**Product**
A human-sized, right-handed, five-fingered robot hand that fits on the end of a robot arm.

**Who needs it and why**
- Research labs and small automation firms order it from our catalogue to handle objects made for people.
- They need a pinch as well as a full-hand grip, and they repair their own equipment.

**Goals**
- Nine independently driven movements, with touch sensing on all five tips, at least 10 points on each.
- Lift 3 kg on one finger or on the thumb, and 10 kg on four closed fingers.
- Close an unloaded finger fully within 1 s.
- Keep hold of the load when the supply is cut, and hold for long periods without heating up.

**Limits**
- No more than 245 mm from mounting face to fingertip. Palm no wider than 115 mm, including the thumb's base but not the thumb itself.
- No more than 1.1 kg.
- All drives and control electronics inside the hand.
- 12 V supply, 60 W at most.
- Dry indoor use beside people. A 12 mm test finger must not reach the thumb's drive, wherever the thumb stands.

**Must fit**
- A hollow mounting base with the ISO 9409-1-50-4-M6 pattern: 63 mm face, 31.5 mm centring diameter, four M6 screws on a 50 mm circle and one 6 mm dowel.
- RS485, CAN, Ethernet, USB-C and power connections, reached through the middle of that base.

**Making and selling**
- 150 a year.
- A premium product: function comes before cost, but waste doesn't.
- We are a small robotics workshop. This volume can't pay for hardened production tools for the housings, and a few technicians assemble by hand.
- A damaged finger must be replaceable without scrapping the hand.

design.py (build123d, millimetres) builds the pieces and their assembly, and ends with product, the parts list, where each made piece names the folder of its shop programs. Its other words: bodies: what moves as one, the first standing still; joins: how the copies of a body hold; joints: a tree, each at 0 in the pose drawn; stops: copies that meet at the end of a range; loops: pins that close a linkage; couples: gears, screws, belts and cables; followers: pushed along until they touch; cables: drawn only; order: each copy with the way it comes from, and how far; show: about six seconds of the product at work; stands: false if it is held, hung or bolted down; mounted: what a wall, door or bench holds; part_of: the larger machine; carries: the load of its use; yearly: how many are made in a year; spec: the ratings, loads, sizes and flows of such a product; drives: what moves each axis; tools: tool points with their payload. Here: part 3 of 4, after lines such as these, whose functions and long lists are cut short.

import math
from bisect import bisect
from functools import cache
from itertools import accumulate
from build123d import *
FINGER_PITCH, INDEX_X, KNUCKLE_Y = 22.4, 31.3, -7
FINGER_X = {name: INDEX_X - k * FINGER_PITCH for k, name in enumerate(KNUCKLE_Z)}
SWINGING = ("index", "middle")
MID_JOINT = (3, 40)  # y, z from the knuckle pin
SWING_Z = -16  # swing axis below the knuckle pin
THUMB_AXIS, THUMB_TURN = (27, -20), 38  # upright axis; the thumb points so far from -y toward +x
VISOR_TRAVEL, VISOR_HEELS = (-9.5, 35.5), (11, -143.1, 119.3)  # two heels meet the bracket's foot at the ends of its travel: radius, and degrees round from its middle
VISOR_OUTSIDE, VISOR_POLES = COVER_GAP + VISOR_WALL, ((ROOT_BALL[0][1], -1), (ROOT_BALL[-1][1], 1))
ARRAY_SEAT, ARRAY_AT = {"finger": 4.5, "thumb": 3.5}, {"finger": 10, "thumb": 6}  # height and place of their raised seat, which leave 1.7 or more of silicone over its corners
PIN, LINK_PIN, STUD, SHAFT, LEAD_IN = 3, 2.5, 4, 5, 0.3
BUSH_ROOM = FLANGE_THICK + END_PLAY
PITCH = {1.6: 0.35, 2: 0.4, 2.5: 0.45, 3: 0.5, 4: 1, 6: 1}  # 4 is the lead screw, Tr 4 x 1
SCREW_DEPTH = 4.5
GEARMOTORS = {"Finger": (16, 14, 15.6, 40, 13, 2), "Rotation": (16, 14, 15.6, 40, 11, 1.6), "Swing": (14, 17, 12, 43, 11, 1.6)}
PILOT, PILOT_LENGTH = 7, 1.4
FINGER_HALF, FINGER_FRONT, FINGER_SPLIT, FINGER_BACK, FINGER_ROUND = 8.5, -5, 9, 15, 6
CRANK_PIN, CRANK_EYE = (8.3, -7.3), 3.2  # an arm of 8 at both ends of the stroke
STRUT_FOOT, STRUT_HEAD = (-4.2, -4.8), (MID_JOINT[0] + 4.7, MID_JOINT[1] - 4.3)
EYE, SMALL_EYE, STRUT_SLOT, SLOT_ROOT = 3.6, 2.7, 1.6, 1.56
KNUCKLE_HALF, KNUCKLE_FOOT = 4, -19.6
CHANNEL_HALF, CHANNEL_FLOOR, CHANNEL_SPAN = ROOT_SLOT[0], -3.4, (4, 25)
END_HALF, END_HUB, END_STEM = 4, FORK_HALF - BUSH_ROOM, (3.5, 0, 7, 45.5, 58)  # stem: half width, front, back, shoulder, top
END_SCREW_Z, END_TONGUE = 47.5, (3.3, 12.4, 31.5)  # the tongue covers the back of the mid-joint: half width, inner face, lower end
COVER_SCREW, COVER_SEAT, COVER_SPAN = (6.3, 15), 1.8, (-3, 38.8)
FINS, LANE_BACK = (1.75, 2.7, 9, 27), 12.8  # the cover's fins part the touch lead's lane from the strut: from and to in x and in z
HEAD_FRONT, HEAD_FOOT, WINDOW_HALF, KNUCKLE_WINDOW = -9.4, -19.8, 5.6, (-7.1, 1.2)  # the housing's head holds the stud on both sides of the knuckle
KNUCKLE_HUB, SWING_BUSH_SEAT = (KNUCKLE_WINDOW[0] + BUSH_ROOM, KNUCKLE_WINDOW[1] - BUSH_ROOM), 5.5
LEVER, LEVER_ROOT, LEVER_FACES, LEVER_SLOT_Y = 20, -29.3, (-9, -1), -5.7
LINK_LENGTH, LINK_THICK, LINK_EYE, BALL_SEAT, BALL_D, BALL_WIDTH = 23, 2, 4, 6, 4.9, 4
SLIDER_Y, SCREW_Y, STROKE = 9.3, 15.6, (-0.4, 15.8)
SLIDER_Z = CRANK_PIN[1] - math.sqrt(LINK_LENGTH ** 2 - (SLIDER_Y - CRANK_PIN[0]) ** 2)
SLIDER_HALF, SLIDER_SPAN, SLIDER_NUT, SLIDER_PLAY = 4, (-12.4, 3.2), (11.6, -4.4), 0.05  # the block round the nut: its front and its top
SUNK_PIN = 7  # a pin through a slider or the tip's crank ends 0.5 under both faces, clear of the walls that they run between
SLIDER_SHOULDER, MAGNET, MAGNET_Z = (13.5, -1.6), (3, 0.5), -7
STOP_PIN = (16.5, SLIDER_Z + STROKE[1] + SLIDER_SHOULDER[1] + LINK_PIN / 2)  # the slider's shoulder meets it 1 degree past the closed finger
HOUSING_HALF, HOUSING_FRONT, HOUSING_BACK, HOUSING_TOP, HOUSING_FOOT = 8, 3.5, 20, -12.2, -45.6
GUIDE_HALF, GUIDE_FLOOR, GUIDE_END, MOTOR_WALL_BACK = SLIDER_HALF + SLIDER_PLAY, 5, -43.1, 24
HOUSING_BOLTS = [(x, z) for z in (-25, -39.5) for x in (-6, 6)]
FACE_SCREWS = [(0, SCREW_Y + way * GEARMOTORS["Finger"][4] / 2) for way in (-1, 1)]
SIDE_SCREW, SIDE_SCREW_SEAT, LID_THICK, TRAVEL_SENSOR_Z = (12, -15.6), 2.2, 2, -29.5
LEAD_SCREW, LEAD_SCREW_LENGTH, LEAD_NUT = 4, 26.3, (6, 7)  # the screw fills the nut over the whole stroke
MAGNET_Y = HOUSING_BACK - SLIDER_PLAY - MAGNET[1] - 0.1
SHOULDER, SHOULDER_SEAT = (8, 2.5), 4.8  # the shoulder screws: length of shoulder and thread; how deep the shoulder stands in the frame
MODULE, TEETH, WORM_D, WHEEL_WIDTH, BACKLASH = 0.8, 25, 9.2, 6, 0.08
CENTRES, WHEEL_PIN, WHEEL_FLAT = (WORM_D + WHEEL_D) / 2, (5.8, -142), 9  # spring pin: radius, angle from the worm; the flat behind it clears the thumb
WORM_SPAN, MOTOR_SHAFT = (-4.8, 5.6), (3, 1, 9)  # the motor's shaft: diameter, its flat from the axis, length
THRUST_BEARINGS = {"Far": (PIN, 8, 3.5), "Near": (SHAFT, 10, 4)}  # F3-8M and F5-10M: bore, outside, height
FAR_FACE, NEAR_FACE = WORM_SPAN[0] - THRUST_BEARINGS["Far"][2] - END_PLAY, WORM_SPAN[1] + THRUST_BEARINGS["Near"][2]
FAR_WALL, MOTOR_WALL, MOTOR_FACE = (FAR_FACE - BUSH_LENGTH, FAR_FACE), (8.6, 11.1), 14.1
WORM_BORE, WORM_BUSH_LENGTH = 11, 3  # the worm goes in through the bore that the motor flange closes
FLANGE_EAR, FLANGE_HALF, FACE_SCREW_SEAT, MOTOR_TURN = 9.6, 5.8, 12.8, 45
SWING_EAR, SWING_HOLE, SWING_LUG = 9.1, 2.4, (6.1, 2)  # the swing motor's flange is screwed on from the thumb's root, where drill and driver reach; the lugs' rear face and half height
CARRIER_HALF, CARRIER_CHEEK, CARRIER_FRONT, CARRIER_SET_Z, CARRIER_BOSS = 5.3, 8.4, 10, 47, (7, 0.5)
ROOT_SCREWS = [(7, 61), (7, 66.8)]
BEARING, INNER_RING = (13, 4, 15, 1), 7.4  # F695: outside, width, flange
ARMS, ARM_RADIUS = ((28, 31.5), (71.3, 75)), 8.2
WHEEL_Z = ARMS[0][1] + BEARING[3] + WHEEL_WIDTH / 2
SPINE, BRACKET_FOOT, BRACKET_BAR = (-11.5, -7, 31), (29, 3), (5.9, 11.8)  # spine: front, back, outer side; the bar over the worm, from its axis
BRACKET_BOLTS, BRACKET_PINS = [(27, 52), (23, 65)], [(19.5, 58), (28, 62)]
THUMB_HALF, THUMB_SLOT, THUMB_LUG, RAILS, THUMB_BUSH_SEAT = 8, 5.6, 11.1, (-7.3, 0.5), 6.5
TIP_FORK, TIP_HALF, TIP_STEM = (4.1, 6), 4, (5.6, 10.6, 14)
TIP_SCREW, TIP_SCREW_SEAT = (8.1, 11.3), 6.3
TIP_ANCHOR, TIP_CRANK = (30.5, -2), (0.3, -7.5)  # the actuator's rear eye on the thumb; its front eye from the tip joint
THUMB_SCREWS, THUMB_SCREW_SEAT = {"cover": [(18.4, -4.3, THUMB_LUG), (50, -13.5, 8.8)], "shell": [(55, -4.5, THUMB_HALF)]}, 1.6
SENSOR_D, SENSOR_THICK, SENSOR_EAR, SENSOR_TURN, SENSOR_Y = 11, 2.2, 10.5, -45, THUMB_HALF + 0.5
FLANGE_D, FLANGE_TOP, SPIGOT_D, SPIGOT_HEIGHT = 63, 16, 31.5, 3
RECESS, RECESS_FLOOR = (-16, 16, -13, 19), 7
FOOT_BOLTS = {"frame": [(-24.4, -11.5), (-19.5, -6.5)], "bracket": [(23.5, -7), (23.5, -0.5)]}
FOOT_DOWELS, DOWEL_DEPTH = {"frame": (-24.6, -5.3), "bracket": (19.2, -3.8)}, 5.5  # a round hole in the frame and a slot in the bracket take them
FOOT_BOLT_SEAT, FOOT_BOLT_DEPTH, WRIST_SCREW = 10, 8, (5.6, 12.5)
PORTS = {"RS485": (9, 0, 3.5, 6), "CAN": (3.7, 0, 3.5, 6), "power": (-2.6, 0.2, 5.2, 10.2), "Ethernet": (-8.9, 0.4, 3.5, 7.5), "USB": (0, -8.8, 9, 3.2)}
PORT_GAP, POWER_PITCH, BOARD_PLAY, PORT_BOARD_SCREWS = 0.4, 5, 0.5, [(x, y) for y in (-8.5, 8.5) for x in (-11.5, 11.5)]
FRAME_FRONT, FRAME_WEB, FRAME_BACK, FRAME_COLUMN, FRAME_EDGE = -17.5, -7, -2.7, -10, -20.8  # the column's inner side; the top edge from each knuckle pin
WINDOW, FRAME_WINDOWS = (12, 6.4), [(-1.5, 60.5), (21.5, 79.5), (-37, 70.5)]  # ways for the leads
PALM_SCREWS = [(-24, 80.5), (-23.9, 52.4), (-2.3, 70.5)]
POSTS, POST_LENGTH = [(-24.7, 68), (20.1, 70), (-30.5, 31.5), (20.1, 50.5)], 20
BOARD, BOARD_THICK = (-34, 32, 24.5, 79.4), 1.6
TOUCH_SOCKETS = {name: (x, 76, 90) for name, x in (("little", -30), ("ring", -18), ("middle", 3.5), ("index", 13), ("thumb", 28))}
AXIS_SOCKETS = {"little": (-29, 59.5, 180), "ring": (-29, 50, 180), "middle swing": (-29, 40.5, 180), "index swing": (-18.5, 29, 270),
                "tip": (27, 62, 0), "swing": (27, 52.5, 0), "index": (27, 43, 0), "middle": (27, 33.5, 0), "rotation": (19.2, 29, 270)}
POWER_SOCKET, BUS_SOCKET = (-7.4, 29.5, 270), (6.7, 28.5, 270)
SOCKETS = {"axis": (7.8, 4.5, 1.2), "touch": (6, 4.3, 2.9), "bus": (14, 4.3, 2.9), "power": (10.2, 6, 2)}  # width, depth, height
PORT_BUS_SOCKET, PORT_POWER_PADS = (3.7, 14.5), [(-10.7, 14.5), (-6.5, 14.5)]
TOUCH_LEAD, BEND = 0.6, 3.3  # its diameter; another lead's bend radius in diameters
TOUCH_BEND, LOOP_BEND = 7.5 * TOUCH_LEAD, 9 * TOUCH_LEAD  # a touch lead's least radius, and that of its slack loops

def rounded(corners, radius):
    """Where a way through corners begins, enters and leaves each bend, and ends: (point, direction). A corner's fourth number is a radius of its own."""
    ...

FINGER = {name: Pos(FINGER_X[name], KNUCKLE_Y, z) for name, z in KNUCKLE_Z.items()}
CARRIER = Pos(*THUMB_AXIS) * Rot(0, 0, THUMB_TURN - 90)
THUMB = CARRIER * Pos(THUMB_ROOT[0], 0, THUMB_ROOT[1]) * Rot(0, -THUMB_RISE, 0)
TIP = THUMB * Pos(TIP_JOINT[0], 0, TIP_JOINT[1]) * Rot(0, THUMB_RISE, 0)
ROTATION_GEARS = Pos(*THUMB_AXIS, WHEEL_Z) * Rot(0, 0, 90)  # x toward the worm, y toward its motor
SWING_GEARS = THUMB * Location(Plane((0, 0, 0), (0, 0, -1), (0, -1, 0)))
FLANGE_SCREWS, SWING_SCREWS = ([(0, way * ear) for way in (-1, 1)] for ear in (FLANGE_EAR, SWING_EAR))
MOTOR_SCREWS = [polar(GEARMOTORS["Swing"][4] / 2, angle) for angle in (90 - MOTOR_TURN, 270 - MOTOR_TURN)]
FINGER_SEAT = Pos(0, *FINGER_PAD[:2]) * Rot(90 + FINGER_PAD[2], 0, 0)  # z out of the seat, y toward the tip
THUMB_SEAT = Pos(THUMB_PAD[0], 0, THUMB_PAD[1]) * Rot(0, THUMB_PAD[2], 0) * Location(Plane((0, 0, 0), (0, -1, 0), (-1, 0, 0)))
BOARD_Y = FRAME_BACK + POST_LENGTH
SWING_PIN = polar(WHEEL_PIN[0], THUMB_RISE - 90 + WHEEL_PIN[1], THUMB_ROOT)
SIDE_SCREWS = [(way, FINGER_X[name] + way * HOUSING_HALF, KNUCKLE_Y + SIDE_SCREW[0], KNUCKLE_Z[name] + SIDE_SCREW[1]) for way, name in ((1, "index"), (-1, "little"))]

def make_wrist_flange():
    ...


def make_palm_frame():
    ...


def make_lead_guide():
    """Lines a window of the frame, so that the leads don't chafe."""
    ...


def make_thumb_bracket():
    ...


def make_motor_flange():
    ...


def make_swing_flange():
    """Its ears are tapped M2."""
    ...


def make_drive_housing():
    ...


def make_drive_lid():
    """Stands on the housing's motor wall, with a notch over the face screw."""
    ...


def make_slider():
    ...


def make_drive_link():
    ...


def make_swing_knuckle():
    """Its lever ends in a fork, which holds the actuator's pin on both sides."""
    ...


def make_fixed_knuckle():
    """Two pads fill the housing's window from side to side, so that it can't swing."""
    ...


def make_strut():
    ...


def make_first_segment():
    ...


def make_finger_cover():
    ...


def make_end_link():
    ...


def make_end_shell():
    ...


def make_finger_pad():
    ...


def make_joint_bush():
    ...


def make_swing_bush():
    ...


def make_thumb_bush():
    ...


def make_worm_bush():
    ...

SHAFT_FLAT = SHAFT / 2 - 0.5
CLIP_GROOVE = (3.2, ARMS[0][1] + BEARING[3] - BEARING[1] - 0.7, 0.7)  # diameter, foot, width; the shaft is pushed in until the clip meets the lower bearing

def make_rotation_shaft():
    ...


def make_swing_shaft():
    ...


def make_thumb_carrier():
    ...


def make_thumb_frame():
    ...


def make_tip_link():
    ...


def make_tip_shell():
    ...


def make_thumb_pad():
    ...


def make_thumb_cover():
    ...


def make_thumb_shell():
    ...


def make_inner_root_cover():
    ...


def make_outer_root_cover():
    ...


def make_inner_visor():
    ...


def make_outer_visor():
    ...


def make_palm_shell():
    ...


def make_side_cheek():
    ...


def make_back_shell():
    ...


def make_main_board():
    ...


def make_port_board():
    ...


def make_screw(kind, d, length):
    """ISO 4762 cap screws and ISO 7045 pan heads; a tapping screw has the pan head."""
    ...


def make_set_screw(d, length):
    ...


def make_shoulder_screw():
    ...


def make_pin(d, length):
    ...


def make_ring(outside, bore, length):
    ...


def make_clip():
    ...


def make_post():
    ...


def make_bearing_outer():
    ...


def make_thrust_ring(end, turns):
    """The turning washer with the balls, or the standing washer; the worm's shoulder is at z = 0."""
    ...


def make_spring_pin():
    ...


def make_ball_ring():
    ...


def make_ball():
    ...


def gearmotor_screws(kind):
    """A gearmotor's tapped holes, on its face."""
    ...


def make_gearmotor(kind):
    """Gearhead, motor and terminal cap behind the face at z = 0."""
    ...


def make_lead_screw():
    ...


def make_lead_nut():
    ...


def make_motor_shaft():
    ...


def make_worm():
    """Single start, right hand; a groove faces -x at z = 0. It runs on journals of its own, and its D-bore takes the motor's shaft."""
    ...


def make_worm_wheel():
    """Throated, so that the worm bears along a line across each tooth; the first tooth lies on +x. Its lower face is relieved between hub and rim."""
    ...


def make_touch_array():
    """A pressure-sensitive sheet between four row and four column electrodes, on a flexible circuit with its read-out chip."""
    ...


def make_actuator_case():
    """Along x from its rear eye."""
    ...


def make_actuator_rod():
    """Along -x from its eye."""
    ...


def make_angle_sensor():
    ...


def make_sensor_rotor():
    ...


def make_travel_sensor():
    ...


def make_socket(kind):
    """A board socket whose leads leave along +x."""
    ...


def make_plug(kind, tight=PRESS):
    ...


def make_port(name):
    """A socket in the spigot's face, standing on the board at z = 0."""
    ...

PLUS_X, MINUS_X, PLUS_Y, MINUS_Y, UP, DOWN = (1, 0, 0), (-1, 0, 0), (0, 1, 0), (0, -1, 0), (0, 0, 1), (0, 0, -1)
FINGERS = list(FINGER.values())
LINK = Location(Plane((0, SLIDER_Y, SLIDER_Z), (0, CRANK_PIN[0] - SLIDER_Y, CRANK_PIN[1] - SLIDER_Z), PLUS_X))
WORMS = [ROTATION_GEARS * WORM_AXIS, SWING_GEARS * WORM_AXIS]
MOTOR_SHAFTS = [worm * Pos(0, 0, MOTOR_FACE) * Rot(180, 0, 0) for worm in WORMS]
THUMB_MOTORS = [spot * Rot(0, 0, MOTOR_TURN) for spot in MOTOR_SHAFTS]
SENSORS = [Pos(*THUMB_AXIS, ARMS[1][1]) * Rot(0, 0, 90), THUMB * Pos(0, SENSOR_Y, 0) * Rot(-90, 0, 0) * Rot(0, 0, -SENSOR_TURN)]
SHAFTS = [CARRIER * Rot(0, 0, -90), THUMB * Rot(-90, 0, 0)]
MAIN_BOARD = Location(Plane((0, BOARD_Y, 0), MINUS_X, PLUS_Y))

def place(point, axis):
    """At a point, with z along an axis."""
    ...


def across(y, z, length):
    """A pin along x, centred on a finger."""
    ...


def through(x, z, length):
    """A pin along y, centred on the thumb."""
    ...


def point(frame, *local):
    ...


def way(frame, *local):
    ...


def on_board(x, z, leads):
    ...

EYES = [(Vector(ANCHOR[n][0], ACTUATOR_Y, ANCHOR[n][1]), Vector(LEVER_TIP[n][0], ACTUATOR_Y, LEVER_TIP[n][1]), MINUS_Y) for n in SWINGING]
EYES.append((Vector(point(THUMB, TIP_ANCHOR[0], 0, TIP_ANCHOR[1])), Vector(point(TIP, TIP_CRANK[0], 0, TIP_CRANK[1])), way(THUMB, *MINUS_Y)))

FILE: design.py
BUS_ENDS = [on_board(*BUS_SOCKET), Pos(*PORT_BUS_SOCKET, RECESS_FLOOR + BOARD_THICK) * Rot(0, 0, -90)]
ARRAYS = [*(f * FINGER_SEAT * Pos(0, ARRAY_AT["finger"], ARRAY_SEAT["finger"]) for f in FINGERS), TIP * THUMB_SEAT * Pos(0, ARRAY_AT["thumb"], ARRAY_SEAT["thumb"])]


def copies(piece, places):
    return [spot * piece for spot in places]


def each_finger(*places):
    return [f * spot for f in FINGERS for spot in places]


def each_worm(*places):
    return [worm * spot for worm in WORMS for spot in places]


if __name__ == "__main__":
    joint_bushes = each_finger(*(place((-side * x, *centre), (side, 0, 0)) for centre, x in (((0, 0), KNUCKLE_HALF), (MID_JOINT, END_HUB)) for side in (1, -1)))
    joint_bushes += [*(TIP * place((0, side * (BUSH_ROOM - TIP_FORK[0]), 0), (0, side, 0)) for side in (1, -1)), *each_worm(Pos(0, 0, FAR_WALL[0]))]
    link_ends = each_finger(LINK, LINK * Pos(LINK_LENGTH, 0))
    bearings = [place((*THUMB_AXIS, ARMS[0][1] + BEARING[3]), DOWN), place((*THUMB_AXIS, ARMS[1][0] - BEARING[3]), UP)]
    small_screws = each_finger(*(place((side * COVER_SCREW[0], FINGER_SPLIT + COVER_SEAT, COVER_SCREW[1]), PLUS_Y) for side in (1, -1)))
    small_screws += [CARRIER * place((r, side * (CARRIER_HALF + 2), z), (0, side, 0)) for side in (-1, 1) for r, z in ROOT_SCREWS]
    pan_screws = each_finger(place((0, END_STEM[2] + 2.8, END_SCREW_Z), PLUS_Y))
    pan_screws += [place((side * (FLANGE_D / 2 + 1.3), *WRIST_SCREW), (side, 0, 0)) for side in (1, -1)]
    pan_screws.append(TIP * place((TIP_SCREW[0], TIP_SCREW_SEAT, TIP_SCREW[1]), PLUS_Y))
    board_screws = [*(Pos(x, y, RECESS_FLOOR + BOARD_THICK) for x, y in PORT_BOARD_SCREWS), *(place((x, BOARD_Y + BOARD_THICK, z), PLUS_Y) for x, z in POSTS)]
    short_pins = [*each_finger(across(*STRUT_FOOT, 8), across(*STRUT_HEAD, 8)), *(f * place((0, LEVER_FACES[0], SWING_Z - LEVER), PLUS_Y) for f in FINGERS[:2])]
    spring_pins = [CARRIER * Pos(WHEEL_PIN[0], 0, WHEEL_Z - WHEEL_WIDTH / 2 + 0.5), CARRIER * through(*SWING_PIN, 10), *(place((x, SPINE[0], z), PLUS_Y) for x, z in BRACKET_PINS)]
    far_bearings, near_bearings = each_worm(place((0, 0, WORM_SPAN[0]), DOWN)), each_worm(Pos(0, 0, WORM_SPAN[1]))
    ports = {name: Pos(x, y, RECESS_FLOOR) for name, (x, y, _, _) in PORTS.items()}
    assembly = Compound(children=[
        Pos() * make_wrist_flange(),  # Wrist flange-1
        Pos() * make_palm_frame(),  # Palm frame-1
        *copies(make_lead_guide(), [Pos(x, 0, z) for x, z in FRAME_WINDOWS]),  # Lead guide
        Pos() * make_thumb_bracket(),  # Thumb bracket-1
        Pos() * make_palm_shell(),  # Palm shell-1
        Pos() * make_back_shell(),  # Back shell-1
        Pos() * make_side_cheek(),  # Side cheek-1
        *copies(make_drive_housing(), FINGERS),  # Drive housing
        *copies(make_drive_lid(), each_finger(Pos(0, HOUSING_BACK + LID_THICK, 0) * Rot(90, 0, 0))),  # Drive lid
        *copies(make_gearmotor("Finger"), each_finger(Pos(0, SCREW_Y, HOUSING_FOOT))),  # Finger motor
        *copies(make_lead_screw(), each_finger(Pos(0, SCREW_Y, HOUSING_FOOT))),  # Lead screw
        *copies(make_slider(), each_finger(Pos(0, 0, SLIDER_Z))),  # Slider
        *copies(make_lead_nut(), each_finger(Pos(0, SCREW_Y, SLIDER_Z + SLIDER_SPAN[0]))),  # Lead nut
        *copies(make_ring(MAGNET[0], 0, MAGNET[1]), each_finger(place((0, MAGNET_Y, SLIDER_Z + MAGNET_Z), PLUS_Y))),  # Magnet
        *copies(make_travel_sensor(), each_finger(place((0, HOUSING_BACK + LID_THICK, TRAVEL_SENSOR_Z), PLUS_Y))),  # Travel sensor
        *copies(make_drive_link(), each_finger(LINK)),  # Drive link
        *copies(make_ball_ring(), link_ends),  # Link bearing ring
        *copies(make_ball(), link_ends),  # Link bearing ball
        *copies(make_pin(STUD, 14), each_finger(place((0, HEAD_FRONT, SWING_Z), PLUS_Y))),  # Swing stud
        *copies(make_swing_knuckle(), FINGERS[:2]),  # Swing knuckle
        *copies(make_swing_bush(), [f * place((0, y, SWING_Z), inward) for f in FINGERS[:2] for y, inward in zip(KNUCKLE_HUB, (PLUS_Y, MINUS_Y))]),  # Swing bush
        *copies(make_fixed_knuckle(), FINGERS[2:]),  # Fixed knuckle
        *copies(make_first_segment(), FINGERS),  # First segment
        *copies(make_finger_cover(), FINGERS),  # Finger cover
        *copies(make_strut(), each_finger(Location(Plane.YZ))),  # Strut
        *copies(make_end_link(), FINGERS),  # End link
        *copies(make_end_shell(), FINGERS),  # End shell
        *copies(make_finger_pad(), each_finger(FINGER_SEAT)),  # Finger pad
        *copies(make_touch_array(), ARRAYS),  # Touch array
        *copies(make_joint_bush(), joint_bushes),  # Joint bush
        *copies(make_pin(PIN, 16), each_finger(across(0, 0, 16), across(*MID_JOINT, 16))),  # Joint pin
        *copies(make_pin(LINK_PIN, 8), short_pins),  # Short pin
        *copies(make_pin(LINK_PIN, SUNK_PIN), [*each_finger(across(SLIDER_Y, SLIDER_Z, SUNK_PIN)), TIP * through(*TIP_CRANK, SUNK_PIN)]),  # Sunk pin
        *copies(make_pin(LINK_PIN, 16), [*each_finger(across(*CRANK_PIN, 16)), THUMB * through(*TIP_ANCHOR, 16), *each_finger(across(*STOP_PIN, 16))]),  # Crank pin
        *copies(make_pin(LINK_PIN, 10), [Pos(x, y, FLANGE_TOP - 5) for x, y in FOOT_DOWELS.values()]),  # Dowel
        *copies(make_spring_pin(), spring_pins),  # Spring pin
        *copies(make_actuator_case(), [Location(Plane(rear, front - rear, axis)) for rear, front, axis in EYES]),  # Actuator case
        *copies(make_actuator_rod(), [Location(Plane(front, front - rear, axis)) for rear, front, axis in EYES]),  # Actuator rod
        *copies(make_shoulder_screw(), [place(rear - Vector(0, STRUT_SLOT, 0), MINUS_Y) for rear, _, _ in EYES[:2]]),  # Shoulder screw
        THUMB_MOTORS[0] * make_gearmotor("Rotation"),  # Rotation motor-1
        MOTOR_SHAFTS[0] * make_motor_shaft(),  # Rotation motor shaft-1
        THUMB_MOTORS[1] * make_gearmotor("Swing"),  # Swing motor-1
        MOTOR_SHAFTS[1] * make_motor_shaft(),  # Swing motor shaft-1
        WORMS[0] * make_motor_flange(),  # Motor flange-1

        WORMS[1] * make_swing_flange(),  # Swing flange-1
        *copies(make_worm_bush(), each_worm(place((0, 0, NEAR_FACE + WORM_BUSH_LENGTH), DOWN))),  # Worm bush
        *copies(make_worm(), WORMS),  # Worm
        *copies(make_thrust_ring("Far", True), far_bearings),  # Far thrust ring
        *copies(make_thrust_ring("Far", False), far_bearings),  # Far thrust seat
        *copies(make_thrust_ring("Near", True), near_bearings),  # Near thrust ring
        *copies(make_thrust_ring("Near", False), near_bearings),  # Near thrust seat
        *copies(make_worm_wheel(), [ROTATION_GEARS, SWING_GEARS]),  # Worm wheel
        *copies(make_bearing_outer(), bearings),  # Bearing outer ring
        *copies(make_ring(INNER_RING, SHAFT, BEARING[1]), bearings),  # Bearing inner ring
        CARRIER * Pos(0, 0, CLIP_GROOVE[1] + 0.1) * make_clip(),  # Clip-1
        CARRIER * make_thumb_carrier(),  # Thumb carrier-1
        SHAFTS[0] * make_rotation_shaft(),  # Rotation shaft-1
        SHAFTS[1] * make_swing_shaft(),  # Swing shaft-1
        CARRIER * place((0, -SHAFT_FLAT - 3, CARRIER_SET_Z), MINUS_Y) * make_set_screw(3, 3),  # Carrier set screw-1
        *copies(make_angle_sensor(), SENSORS),  # Angle sensor
        *copies(make_sensor_rotor(), [SHAFTS[0] * Pos(0, 0, ARMS[1][1]), SHAFTS[1] * Pos(0, 0, SENSOR_Y)]),  # Angle sensor rotor
        CARRIER * make_inner_root_cover(),  # Inner root cover-1
        CARRIER * make_outer_root_cover(),  # Outer root cover-1
        CARRIER * make_inner_visor(),  # Inner visor-1
        CARRIER * make_outer_visor(),  # Outer visor-1
        THUMB * make_thumb_frame(),  # Thumb frame-1
        *copies(make_thumb_bush(), [THUMB * place((0, -side * THUMB_HALF, 0), (0, side, 0)) for side in (1, -1)]),  # Thumb bush
        THUMB * make_thumb_cover(),  # Thumb cover-1
        THUMB * make_thumb_shell(),  # Thumb shell-1
        TIP * make_tip_link(),  # Tip link-1
        TIP * through(0, 0, 12) * make_pin(PIN, 12),  # Tip pin-1
        TIP * make_tip_shell(),  # Tip shell-1
        TIP * THUMB_SEAT * make_thumb_pad(),  # Thumb pad-1
        MAIN_BOARD * make_main_board(),  # Main board-1
        Pos(0, 0, RECESS_FLOOR) * make_port_board(),  # Port board-1
        *copies(make_post(), [place((x, FRAME_BACK, z), PLUS_Y) for x, z in POSTS]),  # Board post
        *copies(make_socket("axis"), [on_board(*spot) for spot in AXIS_SOCKETS.values()]),  # Axis socket
        *copies(make_plug("axis"), [on_board(*spot) for spot in AXIS_SOCKETS.values()]),  # Axis plug
        *copies(make_socket("touch"), [on_board(*spot) for spot in TOUCH_SOCKETS.values()]),  # Touch socket
        *copies(make_plug("touch"), [on_board(*spot) for spot in TOUCH_SOCKETS.values()]),  # Touch plug
        *copies(make_socket("bus"), BUS_ENDS),  # Bus socket
        *copies(make_plug("bus"), BUS_ENDS),  # Bus plug
        on_board(*POWER_SOCKET) * make_socket("power"),  # Power socket-1
        on_board(*POWER_SOCKET) * make_plug("power"),  # Power plug-1
        *copies(make_port("CAN"), [ports["RS485"], ports["CAN"]]),  # Serial port
        ports["power"] * make_port("power"),  # Power port-1
        ports["Ethernet"] * make_port("Ethernet"),  # Ethernet port-1
        ports["USB"] * make_port("USB"),  # USB port-1
        *copies(make_screw("cap", 3, 12), [place((x, y, FOOT_BOLT_SEAT), DOWN) for x, y in sum(FOOT_BOLTS.values(), [])]),  # Foot bolt
        *copies(make_screw("cap", 2.5, 8), [place((x, FRAME_BACK, z), PLUS_Y) for x, z in BRACKET_BOLTS]),  # Bracket bolt
        *copies(make_screw("cap", 2, 6), each_finger(*(Pos(*centre, GUIDE_END) for centre in FACE_SCREWS))),  # Finger motor screw
        *copies(make_screw("cap", 1.6, 4), each_worm(*(place((*centre, FACE_SCREW_SEAT), DOWN) for centre in MOTOR_SCREWS))),  # Thumb motor screw
        *copies(make_screw("cap", 1.6, 6), [WORMS[0] * Pos(*centre, MOTOR_FACE) for centre in FLANGE_SCREWS]),  # Flange screw
        *copies(make_screw("cap", 2, 8), [WORMS[1] * place((*centre, SWING_LUG[0]), DOWN) for centre in SWING_SCREWS]),  # Swing flange screw
        *copies(make_screw("pan", 2, 5), [place((x + side * SIDE_SCREW_SEAT, y, z), (side, 0, 0)) for side, x, y, z in SIDE_SCREWS]),  # Side screw
        *copies(make_screw("pan", 2, 22), each_finger(*(place((x, HOUSING_BACK + LID_THICK, z), PLUS_Y) for x, z in HOUSING_BOLTS))),  # Module screw
        *copies(make_screw("pan", 2, 6), pan_screws),  # Shell screw
        *copies(make_screw("pan", 2, 5), board_screws),  # Board screw
        *copies(make_screw("pan", 1.6, 6), small_screws),  # Cover screw
        *copies(make_screw("pan", 1.6, 4), [THUMB * place((s, side * (face + THUMB_SCREW_SEAT), n), (0, side, 0)) for s, n, face in sum(THUMB_SCREWS.values(), []) for side in (1, -1)]),  # Thumb screw
        *copies(make_screw("pan", 1.6, 3), [sensor * Pos(SENSOR_EAR, 0, 1) for sensor in SENSORS]),  # Sensor screw
        *copies(make_screw("pan", 2.2, 9.5), [place((x, FRAME_BACK, z), PLUS_Y) for x, z in PALM_SCREWS]),  # Palm screw
    ])


# ---------------------------------------------------------------- product
def named(piece, *numbers):
    return [f"{piece}-{n}" for n in numbers]


def thread(d, start, end, male=False):
    return {"male": male, "d": d, "pitch": PITCH[d], "from": list(start), "to": list(end)}


def made(material, finish, threads=()):
    return {"material": material, "finish": finish, **({"threads": list(threads)} if threads else {})}


def bought(name, finish, material, grams, threads=()):
    return {"bought": name, "grams": grams, **made(material, finish, threads)}


def hinge(name, on, moves, at, axis, span=None, kind="hinge"):
    return {"name": name, "type": kind, "on": on, "moves": moves, "at": list(at), "axis": list(axis), **({"range": span} if span else {})}


def drive(joint, by, rated, peak, speed, **words):
    """Rated is what the motor gives for any length of time, peak what it gives at its current limit. Screw or worm holds a grip without current."""
    return {"joint": joint, "by": by, "rated": rated, "peak": peak, "speed": speed, **words}


def face_threads(kind):
    return [thread(GEARMOTORS[kind][5], (x, y, 0), (x, y, -SCREW_DEPTH)) for x, y in gearmotor_screws(kind)]


def put(names, source=None, travel=20, path=None):
    step = {"put": [names] if isinstance(names, str) else list(names)}
    return {**step, "path": path} if path else {**step, "from": list(source), "travel": travel} if source else step


def group(name, *steps):
    return {"group": name, "steps": list(steps)}


AL6061, AL7075, STEEL, BRONZE = "aluminium 6061-T6", "aluminium 7075-T6", "stainless steel 420", "phosphor bronze"
BLUE, BLACK, WHITE, DARK = "#10288c", "#1c1c1c", "#e4e4e6", "#3c3c3e"
MADE = {
    "Wrist flange": made(AL6061, f"{DARK} anodised aluminium"), "Palm frame": made(AL6061, "aluminium"), "Thumb bracket": made(AL7075, "aluminium"),
    "Palm shell": made("PA12", f"{WHITE} paint"), "Back shell": made("PA12", f"{BLACK} paint"), "Side cheek": made("PA12", f"{WHITE} paint"), "Lead guide": made("PA12", "white plastic"),
    "Drive housing": made(AL6061, f"{DARK} anodised aluminium"), "Drive lid": made("aluminium 5052-H32", f"{DARK} anodised aluminium"),
    "Slider": made(BRONZE, "bronze"),
    "Drive link": made(STEEL, "stainless steel"), "Strut": made(STEEL, "stainless steel"),
    "Swing knuckle": made(AL7075, "aluminium"), "Fixed knuckle": made(AL7075, "aluminium"),
    "First segment": made(AL6061, f"{BLUE} anodised aluminium"), "Finger cover": made("PA12", f"{BLUE} paint"), "End link": made(AL7075, f"{BLUE} anodised aluminium"),
    "End shell": made("PA12", f"{BLUE} paint"), "Finger pad": made("silicone", f"{BLUE} plastic"),
    **{name: made(BRONZE, "bronze") for name in ("Joint bush", "Swing bush", "Thumb bush", "Worm bush")},
    **{name: made(AL7075, f"{DARK} anodised aluminium") for name in ("Motor flange", "Swing flange")},
    "Rotation shaft": made("stainless steel 303", "stainless steel"), "Swing shaft": made("stainless steel 303", "stainless steel"),
    "Thumb carrier": made(AL7075, f"{DARK} anodised aluminium"), "Thumb frame": made(AL7075, f"{DARK} anodised aluminium"), "Tip link": made(AL7075, f"{DARK} anodised aluminium"),
    **{name: made("PA12", f"{WHITE} paint") for name in ("Inner root cover", "Outer root cover", "Inner visor", "Outer visor")},
    **{name: made("PA12", f"{BLACK} paint") for name in ("Thumb cover", "Thumb shell", "Tip shell")}, "Thumb pad": made("silicone", f"{BLACK} plastic"),
    "Main board": made("FR4", "green plastic"), "Port board": made("FR4", "green plastic"),
}
FINGER_DRIVE = "coreless planetary gear motor 16 mm, 12 V, 16:1, 1060 rpm idle, 0.069 N m continuous, 0.128 N m at 1.5 A, with thrust bearing and rolled lead screw Tr 4 x 1"
THUMB_DRIVES = {"Rotation": "coreless planetary gear motor 16 mm, 12 V, 44:1, 386 rpm idle, 0.19 N m continuous, 0.35 N m at 1.5 A",
                "Swing": "coreless planetary gear motor 12 mm with 14 mm gearhead, 12 V, 111:1, 158 rpm idle, 0.33 N m continuous, 0.45 N m at 0.9 A"}
ACTUATOR = "micro linear actuator 10.5 mm, 12 V 1.2 A, 100 N at 13.5 mm/s, stroke 12, self-locking, with potentiometer"
LINK_BEARING, CARRIER_BEARING = "spherical plain bearing 2.5 x 6 x 4", "flanged ball bearing F695ZZ, 5 x 13 x 4"
ANGLE_SENSOR = "hollow-shaft potentiometer 11 mm, 10 kOhm, 3.3 V"
BOUGHT = {
    "Finger motor": bought(FINGER_DRIVE, "steel", "steel", 40, face_threads("Finger")),
    "Lead screw": bought(FINGER_DRIVE, "steel", "steel", 2.5, [thread(LEAD_SCREW, (0, 0, PILOT_LENGTH), (0, 0, LEAD_SCREW_LENGTH), True)]),
    "Lead nut": bought("trapezoidal nut Tr 4 x 1, 6 x 7, bearing bronze", "bronze", "bronze", 1, [thread(LEAD_SCREW, (0, 0, 0), (0, 0, LEAD_NUT[1]))]),
    **{f"{axis} motor": bought(THUMB_DRIVES[axis], "steel", "steel", grams, face_threads(axis)) for axis, grams in (("Rotation", 43), ("Swing", 31))},
    **{f"{axis} motor shaft": bought(name, "steel", "steel", 0.6) for axis, name in THUMB_DRIVES.items()},
    # A matched worm set from a gear maker, who also finishes the journals, the D-bore, the flat and the pin's hole.
    "Worm": bought("worm shaft, module 0.8, one start, right hand, case-hardened 16MnCr5, 60 HRC, flanks and journals ground", "steel", "steel", 6.5),
    "Worm wheel": bought("throated worm wheel, module 0.8, 25 teeth, 6 wide, aluminium bronze CuAl10Ni5Fe4", "bronze", "bronze", 12),
    **{f"{end} thrust {part}": bought(f"thrust ball bearing F{bore}-{outside}M, {bore} x {outside} x {height}", "steel", "steel", grams)
       for end, (bore, outside, height) in THRUST_BEARINGS.items() for part, grams in (("ring", 0.6), ("seat", 0.4))},
    "Touch array": bought("piezoresistive tactile sensor array, 4 x 4 points, 10 x 10, 3.3 V, I2C read-out, with high-flex lead 0.6, four AWG 40 cores of 0.025 copper-silver strands in PFA", "black plastic", "plastic", 0.2),
    "Actuator case": bought(ACTUATOR, "blackened steel", "steel", 13), "Actuator rod": bought(ACTUATOR, "steel", "steel", 2.5),
    "Link bearing ring": bought(LINK_BEARING, "bronze", "bronze", 0.2), "Link bearing ball": bought(LINK_BEARING, "steel", "steel", 0.3),
    "Bearing outer ring": bought(CARRIER_BEARING, "steel", "steel", 1.9), "Bearing inner ring": bought(CARRIER_BEARING, "steel", "steel", 0.8),
    "Angle sensor": bought(ANGLE_SENSOR, "black plastic", "plastic", 0.4), "Angle sensor rotor": bought(ANGLE_SENSOR, "white plastic", "plastic", 0.1),
    "Travel sensor": bought("linear magnetic position sensor, 18 mm travel, 3.3 V, self-adhesive", "black plastic", "plastic", 0.4),
    "Spring pin": bought("slotted spring pin 2.5 x 10, ISO 8752", "blackened steel", "steel", 0.2),
    "Shoulder screw": bought("shoulder screw 2.5 x 8, M2 x 2.5, 12.9, hexagon socket", "steel", "steel", 0.5, [thread(2, (0, 0, -SHOULDER[0]), (0, 0, -sum(SHOULDER)), True)]),
    "Board post": bought("male-female hexagon standoff M2 x 20 + 3, 4 across flats, aluminium", "aluminium", "aluminium", 0.7,
                         [thread(2, (0, 0, 0), (0, 0, -3), True), thread(2, (0, 0, POST_LENGTH), (0, 0, POST_LENGTH - 6))]),
    **{f"{kind} {part}": bought(f"{maker} {part}, {poles} poles, {amps} A", "white plastic", "plastic", 0.2) for part in ("socket", "plug")
       for kind, maker, poles, amps in (("Axis", "Molex Pico-EZmate", 5, 2.5), ("Touch", "JST SH", 4, 1), ("Bus", "JST SH", 12, 1), ("Power", "Molex Pico-Lock", 4, 3))},
    "Serial port": bought("JST ZH socket B3B-ZR, 3 poles", "white plastic", "plastic", 0.2), "Ethernet port": bought("JST ZH socket B4B-ZR, 4 poles", "white plastic", "plastic", 0.2),
    "Power port": bought("XT30UPB-M power connector, 15 A", "yellow plastic", "plastic", 0.9), "USB port": bought("upright USB-C receptacle", "steel", "steel", 0.8),
    **{name: bought(f"hardened dowel pin {d} m6 x {length}, steel, ISO 8734", "steel", "steel", round(0.0062 * d * d * length, 1))
       for name, d, length in (("Swing stud", STUD, 14), ("Joint pin", PIN, 16), ("Tip pin", PIN, 12), ("Crank pin", LINK_PIN, 16), ("Dowel", LINK_PIN, 10), ("Short pin", LINK_PIN, 8))},
    "Sunk pin": bought(f"hardened dowel pin {LINK_PIN} m6 x {SUNK_PIN}, steel", "steel", "steel", 0.3),
    **{name: {"bought": standard} for name, standard in {
        "Magnet": "MAGNET 3x0.5", "Clip": "DIN6799 3.2", "Carrier set screw": "ISO4026 M3x3", "Foot bolt": "ISO4762 M3x12",
        "Bracket bolt": "ISO4762 M2.5x8", "Module screw": "ISO7045 M2x22", "Shell screw": "ISO7045 M2x6", "Board screw": "ISO7045 M2x5", "Cover screw": "ISO7045 M1.6x6",
        "Thumb screw": "ISO7045 M1.6x4", "Sensor screw": "ISO7045 M1.6x3", "Palm screw": "TAPPING 2.2x9.5", "Side screw": "ISO7045 M2x5",
        "Finger motor screw": "ISO4762 M2x6", "Thumb motor screw": "ISO4762 M1.6x4", "Flange screw": "ISO4762 M1.6x6", "Swing flange screw": "ISO4762 M2x8"}.items()},
}

# Lead screws, slider guides, pins and worms run in plain lithium grease without PTFE, friction 0.1; housings and lids are hard anodised
# Each tip's shell is bedded on its stem in epoxy, so that the front wall bears the grip; its screw draws it home and keeps it there
bodies, joins, joints, stops, loops, couples, drives, modules = {"palm": []}, [], [], [], [], [], [], []
LEVER_WAY = [[0, 0, 9.3], [0, 2.05, 0], [0, 0, 30]]  # a swing knuckle's fork is led through the housing's window

for k, (finger, frame) in enumerate(FINGER.items(), 1):
    swings = finger in SWINGING
    base, knuckle = (f"{finger} knuckle", f"Swing knuckle-{k}") if swings else ("palm", f"Fixed knuckle-{k - 2}")
    housing, first, end_link, shell, slider, link, stud = (f"{piece}-{k}" for piece in ("Drive housing", "First segment", "End link", "End shell", "Slider", "Drive link", "Swing stud"))
    bushes, cover_screws = named("Joint bush", *range(4 * k - 3, 4 * k + 1)), named("Cover screw", 2 * k - 1, 2 * k)
    pins, strut_pins, rings, balls, swing_bushes, face_screws = (
        named(piece, 2 * k - 1, 2 * k) for piece in ("Joint pin", "Short pin", "Link bearing ring", "Link bearing ball", "Swing bush", "Finger motor screw"))
    nut, crank_pin, array, tip_pad, strut = (f"{piece}-{k}" for piece in ("Lead nut", "Crank pin", "Touch array", "Finger pad", "Strut"))
    slider_pin, lever_pin, stop_pin = f"Sunk pin-{k}", f"Short pin-{k + 8}", f"Crank pin-{k + 5}"
    motor, actuator = [f"Finger motor-{k}", f"Lead screw-{k}"], [f"Actuator case-{k}", f"Actuator rod-{k}"]
    bodies.update({
        f"{finger} first": [first, f"Finger cover-{k}", *pins, crank_pin, balls[1], *cover_screws],
        f"{finger} end": [end_link, shell, tip_pad, array, *bushes[2:], strut_pins[1], f"Shell screw-{k}"],
        f"{finger} strut": [strut], f"{finger} link": [link, *rings], f"{finger} slider": [slider, nut, slider_pin, balls[0], f"Magnet-{k}"], f"{finger} screw": motor[1:]})
    joins += [[a, b, "press"] for a, b in ((pins[0], first), (pins[1], first), (crank_pin, first), (strut_pins[0], knuckle), (strut_pins[1], end_link), (slider_pin, slider),
                                           (rings[0], link), (rings[1], link), (nut, slider), (stud, housing), (stop_pin, housing), *zip(bushes, (knuckle, knuckle, end_link, end_link)))]
    joins += [[a, b, "glue"] for a, b in ((tip_pad, shell), (shell, end_link), (f"Magnet-{k}", slider), (f"Travel sensor-{k}", f"Drive lid-{k}"))]
    if swings:
        rear, front, axis = EYES[k - 1]
        bodies.update({base: [knuckle, *swing_bushes, *bushes[:2], strut_pins[0], lever_pin], f"{finger} actuator": actuator[:1], f"{finger} rod": actuator[1:]})
        joins += [[a, knuckle, "press"] for a in (*swing_bushes, lever_pin)]
        neighbours = {f"{other} flexion": 60 for other in FINGER if abs(FINGER_X[other] - FINGER_X[finger]) < 1.5 * FINGER_PITCH and other != finger}
        joints += [{**hinge(f"{finger} swing", "palm", base, point(frame, 0, -3, SWING_Z), PLUS_Y, [-10, 10]), "after": neighbours},  # past 5 degrees its neighbour bends or swings aside
                   hinge(f"{finger} actuator", "palm", f"{finger} actuator", rear, axis, [-4, 4]),
                   hinge(f"{finger} rod", f"{finger} actuator", f"{finger} rod", rear + (front - rear) * 0.6, (front - rear).normalized(), [-3.6, 3.6], "slide")]
        loops.append({"between": [f"{finger} rod", base], "at": list(front), "axis": axis})
        drives.append(drive(f"{finger} swing", actuator, 1.55, 1.55, 39))  # 100 N on a lever of 16.6 at the least
    joints += [hinge(f"{finger} flexion", base, f"{finger} first", point(frame, 0, 0, 0), PLUS_X, [0, 90]),
               hinge(f"{finger} mid-joint", f"{finger} first", f"{finger} end", point(frame, 0, *MID_JOINT), PLUS_X, [0, 90]),
               hinge(f"{finger} strut", base, f"{finger} strut", point(frame, 0, *STRUT_FOOT), PLUS_X, [0, 90]),
               hinge(f"{finger} slider", "palm", f"{finger} slider", point(frame, 0, SCREW_Y, SLIDER_Z - 7), UP, list(STROKE), "slide"),
               # The ring and little fingers' links have the same ball ends, but only ever turn as hinges
               hinge(f"{finger} link", f"{finger} slider", f"{finger} link", point(frame, 0, SLIDER_Y, SLIDER_Z), way(frame * LINK, *PLUS_X) if swings else PLUS_X, [-12, 12], "ball" if swings else "hinge"),
               hinge(f"{finger} screw", "palm", f"{finger} screw", point(frame, 0, SCREW_Y, HOUSING_FOOT), UP)]
    stops += [{"joint": f"{finger} slider", "at": end, "between": [slider, stop]} for end, stop in zip(STROKE, (housing, stop_pin))]
    loops += [{"between": [f"{finger} strut", f"{finger} end"], "at": point(frame, 0, *STRUT_HEAD), "axis": PLUS_X},
              {"between": [f"{finger} link", f"{finger} first"], "at": point(frame, 0, *CRANK_PIN), **({"type": "ball"} if swings else {"axis": PLUS_X})}]
    couples.append({"follows": f"{finger} screw", "drive": f"{finger} slider", "ratio": -360 / PITCH[LEAD_SCREW], "between": [motor[1], nut]})
    drives.append(drive(f"{finger} flexion", motor, 1.45, 2.6, 100, **({"with": f"{finger} swing"} if swings else {})))  # 185 and 340 N in the link, on an arm of 8 at the least
    modules += [
        group(f"{finger} knuckle", put(knuckle), put(bushes[0], MINUS_X), put(bushes[1], PLUS_X), *[put(swing_bushes[0], MINUS_Y), put(swing_bushes[1], PLUS_Y)] * swings),
        group(f"{finger} end", put(end_link), put(bushes[2], MINUS_X), put(bushes[3], PLUS_X), put(strut, DOWN), put(strut_pins[1], PLUS_X)),
        group(f"{finger} tip", put(shell), put(array, way(FINGER_SEAT, *UP)), put(tip_pad, way(FINGER_SEAT, *UP))),
        group(f"{finger} link", put(link), put([rings[0], balls[0]], PLUS_X), put([rings[1], balls[1]], PLUS_X), put(slider, DOWN), put(slider_pin, PLUS_X), put(nut, DOWN), put(f"Magnet-{k}", PLUS_Y)),
        group(f"{finger} finger", put(first), put(f"@{finger} end", PLUS_Y, 30), put(pins[1], PLUS_X), put(f"@{finger} knuckle", DOWN), put(pins[0], PLUS_X), put(strut_pins[0], PLUS_X),
              put(f"@{finger} tip", UP, 25), put(f"Shell screw-{k}", PLUS_Y), put(f"Finger cover-{k}", PLUS_Y), put(cover_screws, PLUS_Y)),
        group(f"{finger} module", put(housing), put(motor, DOWN, 30), put(face_screws, UP, 35), put(f"@{finger} link", UP, 35), put(stop_pin, PLUS_X),
              put(f"@{finger} finger", path=LEVER_WAY if swings else [[0, 0, 30]]), put(stud, MINUS_Y), put(crank_pin, PLUS_X),
              *[put(actuator, MINUS_X), put(lever_pin, MINUS_Y)] * swings)]

SIDEWAYS, PALMAR, OUTWARD = way(THUMB, *PLUS_Y), way(THUMB, *UP), way(CARRIER, *PLUS_X)
INWARD = way(THUMB, *MINUS_Y)
MOTOR_FLANGES = ["Motor flange-1", "Swing flange-1"]
thumb_motors = [[f"{axis} motor-1", f"{axis} motor shaft-1"] for axis in THUMB_DRIVES]
worm_sets = [[f"Worm-{k}", rod, f"Far thrust ring-{k}", f"Near thrust ring-{k}"] for k, (_, rod) in enumerate(thumb_motors, 1)]
bodies.update({
    "carrier": ["Thumb carrier-1", "Rotation shaft-1", "Clip-1", "Swing shaft-1", "Carrier set screw-1", "Inner root cover-1", "Outer root cover-1", *named("Cover screw", 9, 10, 11, 12),
                *(f"{piece}-{k}" for piece in ("Worm wheel", "Spring pin", "Bearing inner ring", "Angle sensor rotor") for k in (1, 2))],
    "visor": ["Inner visor-1", "Outer visor-1"], "rotation worm": worm_sets[0], "swing worm": worm_sets[1], "tip actuator": ["Actuator case-3"], "tip rod": ["Actuator rod-3"],
    "thumb": ["Thumb frame-1", "Thumb cover-1", "Thumb shell-1", "Swing motor-1", "Joint bush-20", "Crank pin-5", "Tip pin-1", *named("Thumb bush", 1, 2), *named("Thumb screw", *range(1, 7)),
              *(f"{piece}-2" for piece in ("Worm bush", "Far thrust seat", "Near thrust seat", "Angle sensor", "Sensor screw")),
              "Swing flange-1", *named("Thumb motor screw", 3, 4), *named("Swing flange screw", 1, 2)],
    "thumb tip": ["Tip link-1", "Tip shell-1", "Thumb pad-1", "Touch array-5", "Shell screw-7", "Sunk pin-5", *named("Joint bush", 17, 18)]})
# The bearings' inner rings are a push fit on the ground shaft, and lie between the clip, the worm wheel and the carrier.
# Spring pins give as they go in, and so take up the error between their two holes.
joins += [[a, b, "press"] for b, members in {
    "Thumb bracket-1": ["Joint bush-19", *named("Bearing outer ring", 1, 2), *named("Spring pin", 3, 4)],
    "Thumb carrier-1": ["Swing shaft-1", *named("Spring pin", 1, 2)], "Tip link-1": ["Sunk pin-5", *named("Joint bush", 17, 18)],
    "Thumb frame-1": ["Joint bush-20", "Crank pin-5", "Tip pin-1", *named("Thumb bush", 1, 2)], "Wrist flange-1": named("Dowel", 1, 2),
    **{flange: [f"Worm bush-{k}"] for k, flange in enumerate(MOTOR_FLANGES, 1)}, **{f"Worm wheel-{k}": [f"Spring pin-{k}"] for k in (1, 2)}}.items() for a in members]
joins += [[a, b, "glue"] for a, b in (("Thumb pad-1", "Tip shell-1"), ("Tip shell-1", "Tip link-1"), ("Side cheek-1", "Back shell-1"), ("Outer visor-1", "Inner visor-1"),
                                       *((guide, "Palm frame-1") for guide in named("Lead guide", 1, 2, 3)))]
PLUGGED = [*(("Axis", k) for k in range(1, 10)), *(("Touch", k) for k in range(1, 6)), ("Power", 1), ("Bus", 1)]
MAIN_SOCKETS = [f"{kind} socket-{k}" for kind, k in PLUGGED]
PORT_SOCKETS = [*named("Serial port", 1, 2), "Power port-1", "Ethernet port-1", "USB port-1"]
joins += [[socket, "Main board-1", "solder"] for socket in MAIN_SOCKETS] + [[socket, "Port board-1", "solder"] for socket in (*PORT_SOCKETS, "Bus socket-2")]
joins += [[f"{kind} plug-{k}", f"{kind} socket-{k}", "press"] for kind, k in (*PLUGGED, ("Bus", 2))]  # plugs are pushed in by hand and held by their own locks
rear, front, axis = EYES[2]
joints += [hinge("thumb rotation", "palm", "carrier", (*THUMB_AXIS, 50), DOWN, [-32, 58]),
           hinge("visor", "palm", "visor", (*THUMB_AXIS, VISOR_POLES[1][0] + 1), DOWN, list(VISOR_TRAVEL)),
           hinge("thumb swing", "carrier", "thumb", point(THUMB, 0, 0, 0), INWARD, [-45, 45]),
           hinge("thumb flexion", "thumb", "thumb tip", point(TIP, 0, 0, 0), INWARD, [0, 90]),
           hinge("rotation worm", "palm", "rotation worm", point(WORMS[0], 0, 0, 0), way(WORMS[0], *UP)),
           hinge("swing worm", "thumb", "swing worm", point(WORMS[1], 0, 0, 0), way(WORMS[1], *UP)),
           hinge("tip actuator", "thumb", "tip actuator", rear, axis, [-3, 0.5]),
           hinge("tip rod", "tip actuator", "tip rod", rear + (front - rear) * 0.6, (front - rear).normalized(), [0, 10.7], "slide")]
stops += [{"joint": "visor", "at": end, "between": [f"{side} visor-1", "Thumb bracket-1"]} for end, side in zip(VISOR_TRAVEL, ("Outer", "Inner"))]
followers = [{"joint": "visor", "between": [f"{side} visor-1", f"{side} root cover-1"], "pushed": True} for side in ("Inner", "Outer")]
loops.append({"between": ["tip rod", "thumb tip"], "at": list(front), "axis": axis})
couples += [{"follows": f"{name} worm", "drive": f"thumb {name}", "ratio": TEETH, "between": [f"Worm-{k}", f"Worm wheel-{k}"]} for k, name in ((1, "rotation"), (2, "swing"))]
drives += [drive("thumb rotation", thumb_motors[0], 1.9, 3.6, 90), drive("thumb swing", thumb_motors[1], 3.2, 4.5, 38),  # the worms pass on 0.41 of their motors' power
           drive("thumb flexion", ["Actuator case-3", "Actuator rod-3"], 0.5, 0.5, 114)]  # 100 N on a crank of 5.3 at the least


def worm_units(k):
    """The worm with its thrust bearings on its journals, and the gearmotor on its flange."""
    far, near = way(WORMS[k - 1], *DOWN), way(WORMS[k - 1], *UP)
    return [group(f"worm {k}", put(f"Worm-{k}"), *(put([f"{end} thrust ring-{k}", f"{end} thrust seat-{k}"], side) for end, side in (("Far", far), ("Near", near)))),
            group(f"gearmotor {k}", put(MOTOR_FLANGES[k - 1]), put(f"Worm bush-{k}", near), put(thumb_motors[k - 1], near), put(named("Thumb motor screw", 2 * k - 1, 2 * k), far))]


def worm_drive(k):
    """The worm goes through the wide bore into its far bush, and the motor flange closes the bore behind it."""
    worm = WORMS[k - 1]
    screws = put(named("Flange screw", 1, 2), way(worm, *UP), 8) if k == 1 else put(named("Swing flange screw", 1, 2), way(worm, *DOWN), 30)
    return [put(f"Joint bush-{18 + k}", way(worm, *DOWN)), put(f"@worm {k}", path=[way(worm, 0, 0, 24), way(worm, 25, 0, 0)]),
            put(f"@gearmotor {k}", path=[way(worm, 0, 0, 9.5), way(worm, 25, 0, 0)]), screws]


order = [
    *modules, *worm_units(1), *worm_units(2),
    group("thumb frame", put("Thumb frame-1"), put("Thumb bush-1", INWARD), put("Thumb bush-2", SIDEWAYS), *worm_drive(2)),
    group("tip drive", put("Tip link-1"), put("Joint bush-17", INWARD), put("Joint bush-18", SIDEWAYS), put(["Actuator case-3", "Actuator rod-3"], way(THUMB, *MINUS_X)), put("Sunk pin-5", SIDEWAYS)),
    group("thumb tip", put("Tip shell-1"), put("Touch array-5", way(TIP * THUMB_SEAT, *UP)), put("Thumb pad-1", way(TIP * THUMB_SEAT, *UP))),
    group("thumb", put("Thumb carrier-1"), put("Worm wheel-2", OUTWARD, 30), put("Spring pin-2", SIDEWAYS),
          put("@thumb frame", path=[way(THUMB, 0, 0, -2.5), way(THUMB, 21, 0, -21)]), put("Swing shaft-1", SIDEWAYS, 25),
          put(["Angle sensor-2", "Angle sensor rotor-2"], SIDEWAYS), put("Sensor screw-2", SIDEWAYS),
          put("@tip drive", PALMAR, 25), put("Crank pin-5", SIDEWAYS), put("Tip pin-1", SIDEWAYS),
          put("Thumb shell-1", way(THUMB, 0.92, 0, 0.39), 110), put("Thumb cover-1", path=[way(THUMB, -8, 0, -2), way(THUMB, -16, 0, -40)]),
          put(named("Thumb screw", 1, 3, 5), SIDEWAYS), put(named("Thumb screw", 2, 4, 6), INWARD), put("@thumb tip", UP, 25), put("Shell screw-7", SIDEWAYS),
          put("Worm wheel-1", DOWN), put("Spring pin-1", DOWN)),
    group("rotation shaft", put("Rotation shaft-1"), put("Clip-1", way(CARRIER, *MINUS_X))),
    group("thumb base", put("Thumb bracket-1"), *worm_drive(1),
          *(put([f"Bearing outer ring-{k}", f"Bearing inner ring-{k}"], path=[[0, 0, lift], [0, -20, 0]]) for k, lift in ((1, 5), (2, -5))),
          put("@thumb", path=[[0, -2.5, 0], way(CARRIER, 40, 0, 0)]), put("@rotation shaft", DOWN, 65), put("Carrier set screw-1", INWARD),
          put(["Angle sensor-1", "Angle sensor rotor-1"], UP), put("Sensor screw-1", UP),
          put("Inner root cover-1", INWARD, 40), put(named("Cover screw", 9, 10), INWARD, 25), put("Outer root cover-1", SIDEWAYS, 40), put(named("Cover screw", 11, 12), SIDEWAYS, 25),
          put("Inner visor-1", INWARD, 40), put("Outer visor-1", SIDEWAYS, 40)),
    group("palm frame", put("@thumb base"), put("Palm frame-1", MINUS_X, 100), put(named("Spring pin", 3, 4), PLUS_Y), put(named("Bracket bolt", 1, 2), PLUS_Y), put(named("Lead guide", 1, 2, 3), PLUS_Y)),
    group("port board", put("Port board-1"), put(PORT_SOCKETS, DOWN), put("Bus socket-2", UP), put("Bus plug-2", path=[[0, -4.8, 0], [0, 0, 15]])),
    group("main board", put("Main board-1"), put(MAIN_SOCKETS, PLUS_Y)),
    group("back shell", put("Back shell-1"), put("Side cheek-1", MINUS_Y)),
    put("Wrist flange-1"), put("@port board", UP), put(named("Board screw", 1, 2, 3, 4), UP),
    put(named("Dowel", 1, 2), UP), put("@palm frame", UP, 30), put(named("Foot bolt", 1, 2, 3, 4), DOWN),
    *(step for k, finger in enumerate(FINGER, 1) for step in (put(f"@{finger} module", UP, 80), put(f"Drive lid-{k}", PLUS_Y), put(f"Travel sensor-{k}", PLUS_Y),
                                                            put(named("Module screw", *range(4 * k - 3, 4 * k + 1)), PLUS_Y, 25))),
    put(named("Shoulder screw", 1, 2), MINUS_Y),
    put("Palm shell-1", path=[[0, -30, 0], [-60, -60, 0]]), put(named("Palm screw", 1, 2, 3), PLUS_Y, 25),
    put(named("Board post", 1, 2, 3, 4), PLUS_Y), put("@main board", PLUS_Y), put(named("Board screw", 5, 6, 7, 8), PLUS_Y),
    put(named("Axis plug", *range(1, 10)), PLUS_Y), put(named("Touch plug", *range(1, 6)), UP, 6), put(["Power plug-1", "Bus plug-1"], path=[[0, 0, -5.5], [0, 20, 0]]),
    put("@back shell", PLUS_Y, 60), put(["Side screw-1", "Shell screw-5"], PLUS_X), put(["Side screw-2", "Shell screw-6"], MINUS_X),
]


def lead(d, colour, *runs):
    """A cable along runs of (body, frame, corners)."""
    owners, corners = zip(*((on, (*point(frame, *p[:3]), *p[3:])) for on, frame, *points in runs for p in points))
    stations = rounded(corners, TOUCH_BEND if d == TOUCH_LEAD else BEND * d)
    through = [[owners[(k + 1) // 2], [round(v, 3) for v in p], [round(v, 4) for v in u]] for k, (p, u) in enumerate(stations)]
    return {"d": d, "finish": f"{colour} plastic", "through": through}


def in_palm(*corners):
    return "palm", Pos(), *corners


def plugged(kind, spot, aside=0.0):
    """The point at which a lead enters its plug."""
    _, depth, height = SOCKETS[kind]
    return point(on_board(*spot), *((depth / 2 - 0.6, aside, height + 0.5) if kind == "axis" else (depth / 2 + 1, aside, height / 2)))


LEAD_Y = BOARD_Y + BOARD_THICK + SOCKETS["axis"][2] + 0.5
# A touch lead lies in a lane of its own beside the strut and the link, and is bonded beside its drive housing. Its slack is an S in that lane, set into its jacket by heat, so that it springs back.
# A closed finger draws 14.1 of the S's 16.5
LANE_X = -(FINS[1] + CHANNEL_HALF) / 2
LANE_LOOP = [(-4.7, 7.6, 35.3), (-4.4, 12.4, 32), *((LANE_X, y, z) for y, z in ((12.4, 26.2), (7.8, 22.9), (1.6, 24.9), (-3, 21.6), (-3, 14.8), (4.6, 12.2)))]
LANE_WAY = [(-4.7, 7.6, 40.4), *((*corner, LOOP_BEND) for corner in LANE_LOOP), (LANE_X, 4.6, -0.8)]

KNUCKLE_WAY = [(-2.7, 2, -8.2), (-9.1, 2.5, -11.9), (-8.9, 7.2, -22.6)]
FINGER_WAYS = {  # through the palm: the motor's lead, the travel sensor's, the touch lead
    "index": ([(31.3, 8.6, 37), (38, 12, 34), (37, LEAD_Y, 43)], [(31.3, 18.7, 87.5), (34, 17.7, 83), (38, 15, 75), (38, 16, 52), (34.5, 19.6, 42)], [(21.5, 15, 98), (13, 20.3, 86)]),
    "middle": ([(8.9, 8.6, 39), (36, 9.5, 28), (36, LEAD_Y, 33.5)], [(9.4, 18.7, 89.5), (11, 17.7, 84), (15, 15.5, 77), (15, 15.5, 40), (35, 15.5, 37), (34, 19.6, 32.5)], [(-0.5, 15, 98), (3.5, 20.3, 86)]),
    "ring": ([(-13.5, 8.6, 25.5), (-31, 11, 25.5), (-37, 19.6, 36), (-38, 21.6, 50)],
             [(-13.5, 18.2, 88.5), (-15.5, 17.7, 83), (-19.5, 15.8, 77), (-19.5, 15.5, 40), (-36, 13, 32), (-36, LEAD_Y, 40), (-36, 19.6, 49.5)], [(-23, 15, 96), (-18, 20.3, 86)]),
    "little": ([(-36.4, 9.6, 31), (-38, 18, 34), (-39.5, 19, 48), (-38, LEAD_Y, 59.5)], [(-35.4, 18.7, 78.5), (-37.5, 18, 70), (-36, LEAD_Y, 60.5)],
               [(-46.8, 12.2, 84.9), (-40, 21.3, 87.7), (-30, 19.3, 85.5)])}
# The thumb's touch lead winds on the frame's eye; the bent tip draws 7.1 of the 9.5 in a heat-set S under the rails, behind which the lead is bonded to the frame
# Each thumb lead has a loop of its own above the frame, one over another, from which the swing draws 8.3. They cross from the carrier to the palm on the rotation axis, where they only twist
# They are bonded to the carrier's front and dip into its hollow, so that they pass under the edge of the raised thumb's shell
LEAD_DIP, LEAD_BOND = 62.3, 0.2
TIP_LOOP = [(x, y, -9.4, LOOP_BEND) for x, y in ((69.5, 5), (68, -4.2), (58.7, -4.2), (57.2, 5))]
ROOT_LOOP = [(*corner, LOOP_BEND) for corner in ((28, 10.4, 6.3), (27, -1.5, 6.5), (18.5, -1.5, 6.2), (14.5, 3.8, 4.8))]
THUMB_WAYS = {  # name: diameter, colour, place across the carrier, way through the thumb, way through the palm
    "swing motor": (1.2, "red", -5.1, [(57.1, 2.5, -14.6), (63.5, 2.5, -14.6), (63.5, -6, -12.4), (55, -5.3, -10), (45.5, -4.9, -9.2), (39, -10, -9), (29, -10.3, -5),
                                       (28, -10.3, 2), (28, 0, 2), (19.5, 0, 2), (15.5, -5.1, 2.8)],
                    [(16.5, -11, 80), (19, 2, 81), (19, 12, 81.5), (17.5, 21.5, 81.5), (17, 23, 66), (34.5, 23.5, 60.5), (38, LEAD_Y, 53.5), plugged("axis", AXIS_SOCKETS["swing"], -1)]),
    "tip actuator": (1.4, "black", -3.8, [(35, 0, 2.3), (31.5, 0.3, 2.8), (29, 7.5, 3.7), (20.5, 7.3, 3.8), (15.7, -3.8, 2.9)],
                     [(20.3, -9, 79.3), (19.3, 2, 79), (19.5, 12, 79.6), (19.5, 21.9, 81), (19.6, 23.2, 70.5), (33, 23, 72), (38, 18, 62), plugged("axis", AXIS_SOCKETS["tip"])]),
    "swing sensor": (0.9, "grey", 5, [(5.5, 9.6, 0), (12, 9.8, 1.3), (22, 9.8, 1.5), (22, 2.8, 1.5), (14.5, 4.8, 3.4)],
                     [(25, -9, 78.5), (21, 2, 78.5), (21, 12, 80), (22, 21.5, 80.5), (23.5, 22, 70), (35, 21.5, 66), (37, LEAD_Y, 52), plugged("axis", AXIS_SOCKETS["swing"], 1)]),
    "thumb touch": (TOUCH_LEAD, "yellow", 3.8, [(87.1, 5.1, 0.2), (75.2, 5, -7.7), *TIP_LOOP, (45, 5, -8.8), (39, 10, -9), (29, 10.6, -5), *ROOT_LOOP],
                    [(22.5, -9, 79.5), (21, 2, 80.5), (19.5, 19.5, 83.5), (20.3, 20.3, 91.3), (29.5, 20.3, 90.8), plugged("touch", TOUCH_SOCKETS["thumb"])])}

# Supply: 12 V 5 A from the power port, through a 5 A fuse and past a surge diode on the port board, then by two red and two black cores of 3 A each to the main board's reverse-polarity switch and shunt.
# Nine H-bridges limit their own current: fingers and thumb rotation 1.5 A, actuators 1.2 A, thumb swing 0.9 A. Above 4.8 A in all, a comparator lowers every limit, whatever the controller asks.
# 3.3 V 0.3 A from the main board's step-down converter: controller, bus transceivers, position sensors and touch arrays.
# All nine axis plugs have one pin order: motor, motor, ground, position, 3.3 V.
# Finger motors 1 to 4 and their travel sensors: H-bridge and analogue input, by a red and a grey lead to the finger's axis plug.
# Actuators 1 to 3 with their potentiometers: H-bridge and analogue input, by a black lead to the axis plugs of index swing, middle swing and tip.
# Rotation and swing motors and their angle sensors: H-bridge and analogue input, by a red and a grey lead to the axis plugs of rotation and swing.
# Touch arrays 1 to 5: I2C, by a yellow high-flex lead, which is threaded first and then soldered to the crimped tails of its touch plug.
# The touch clock line has a 1 kOhm pull-up to 3.3 V. Each touch socket has a resettable fuse in its supply and a 3.3 kOhm resistor in its clock, so that a shorted lead costs only its own array. RS485, CAN, Ethernet and USB: by the bus lead.
cables = []
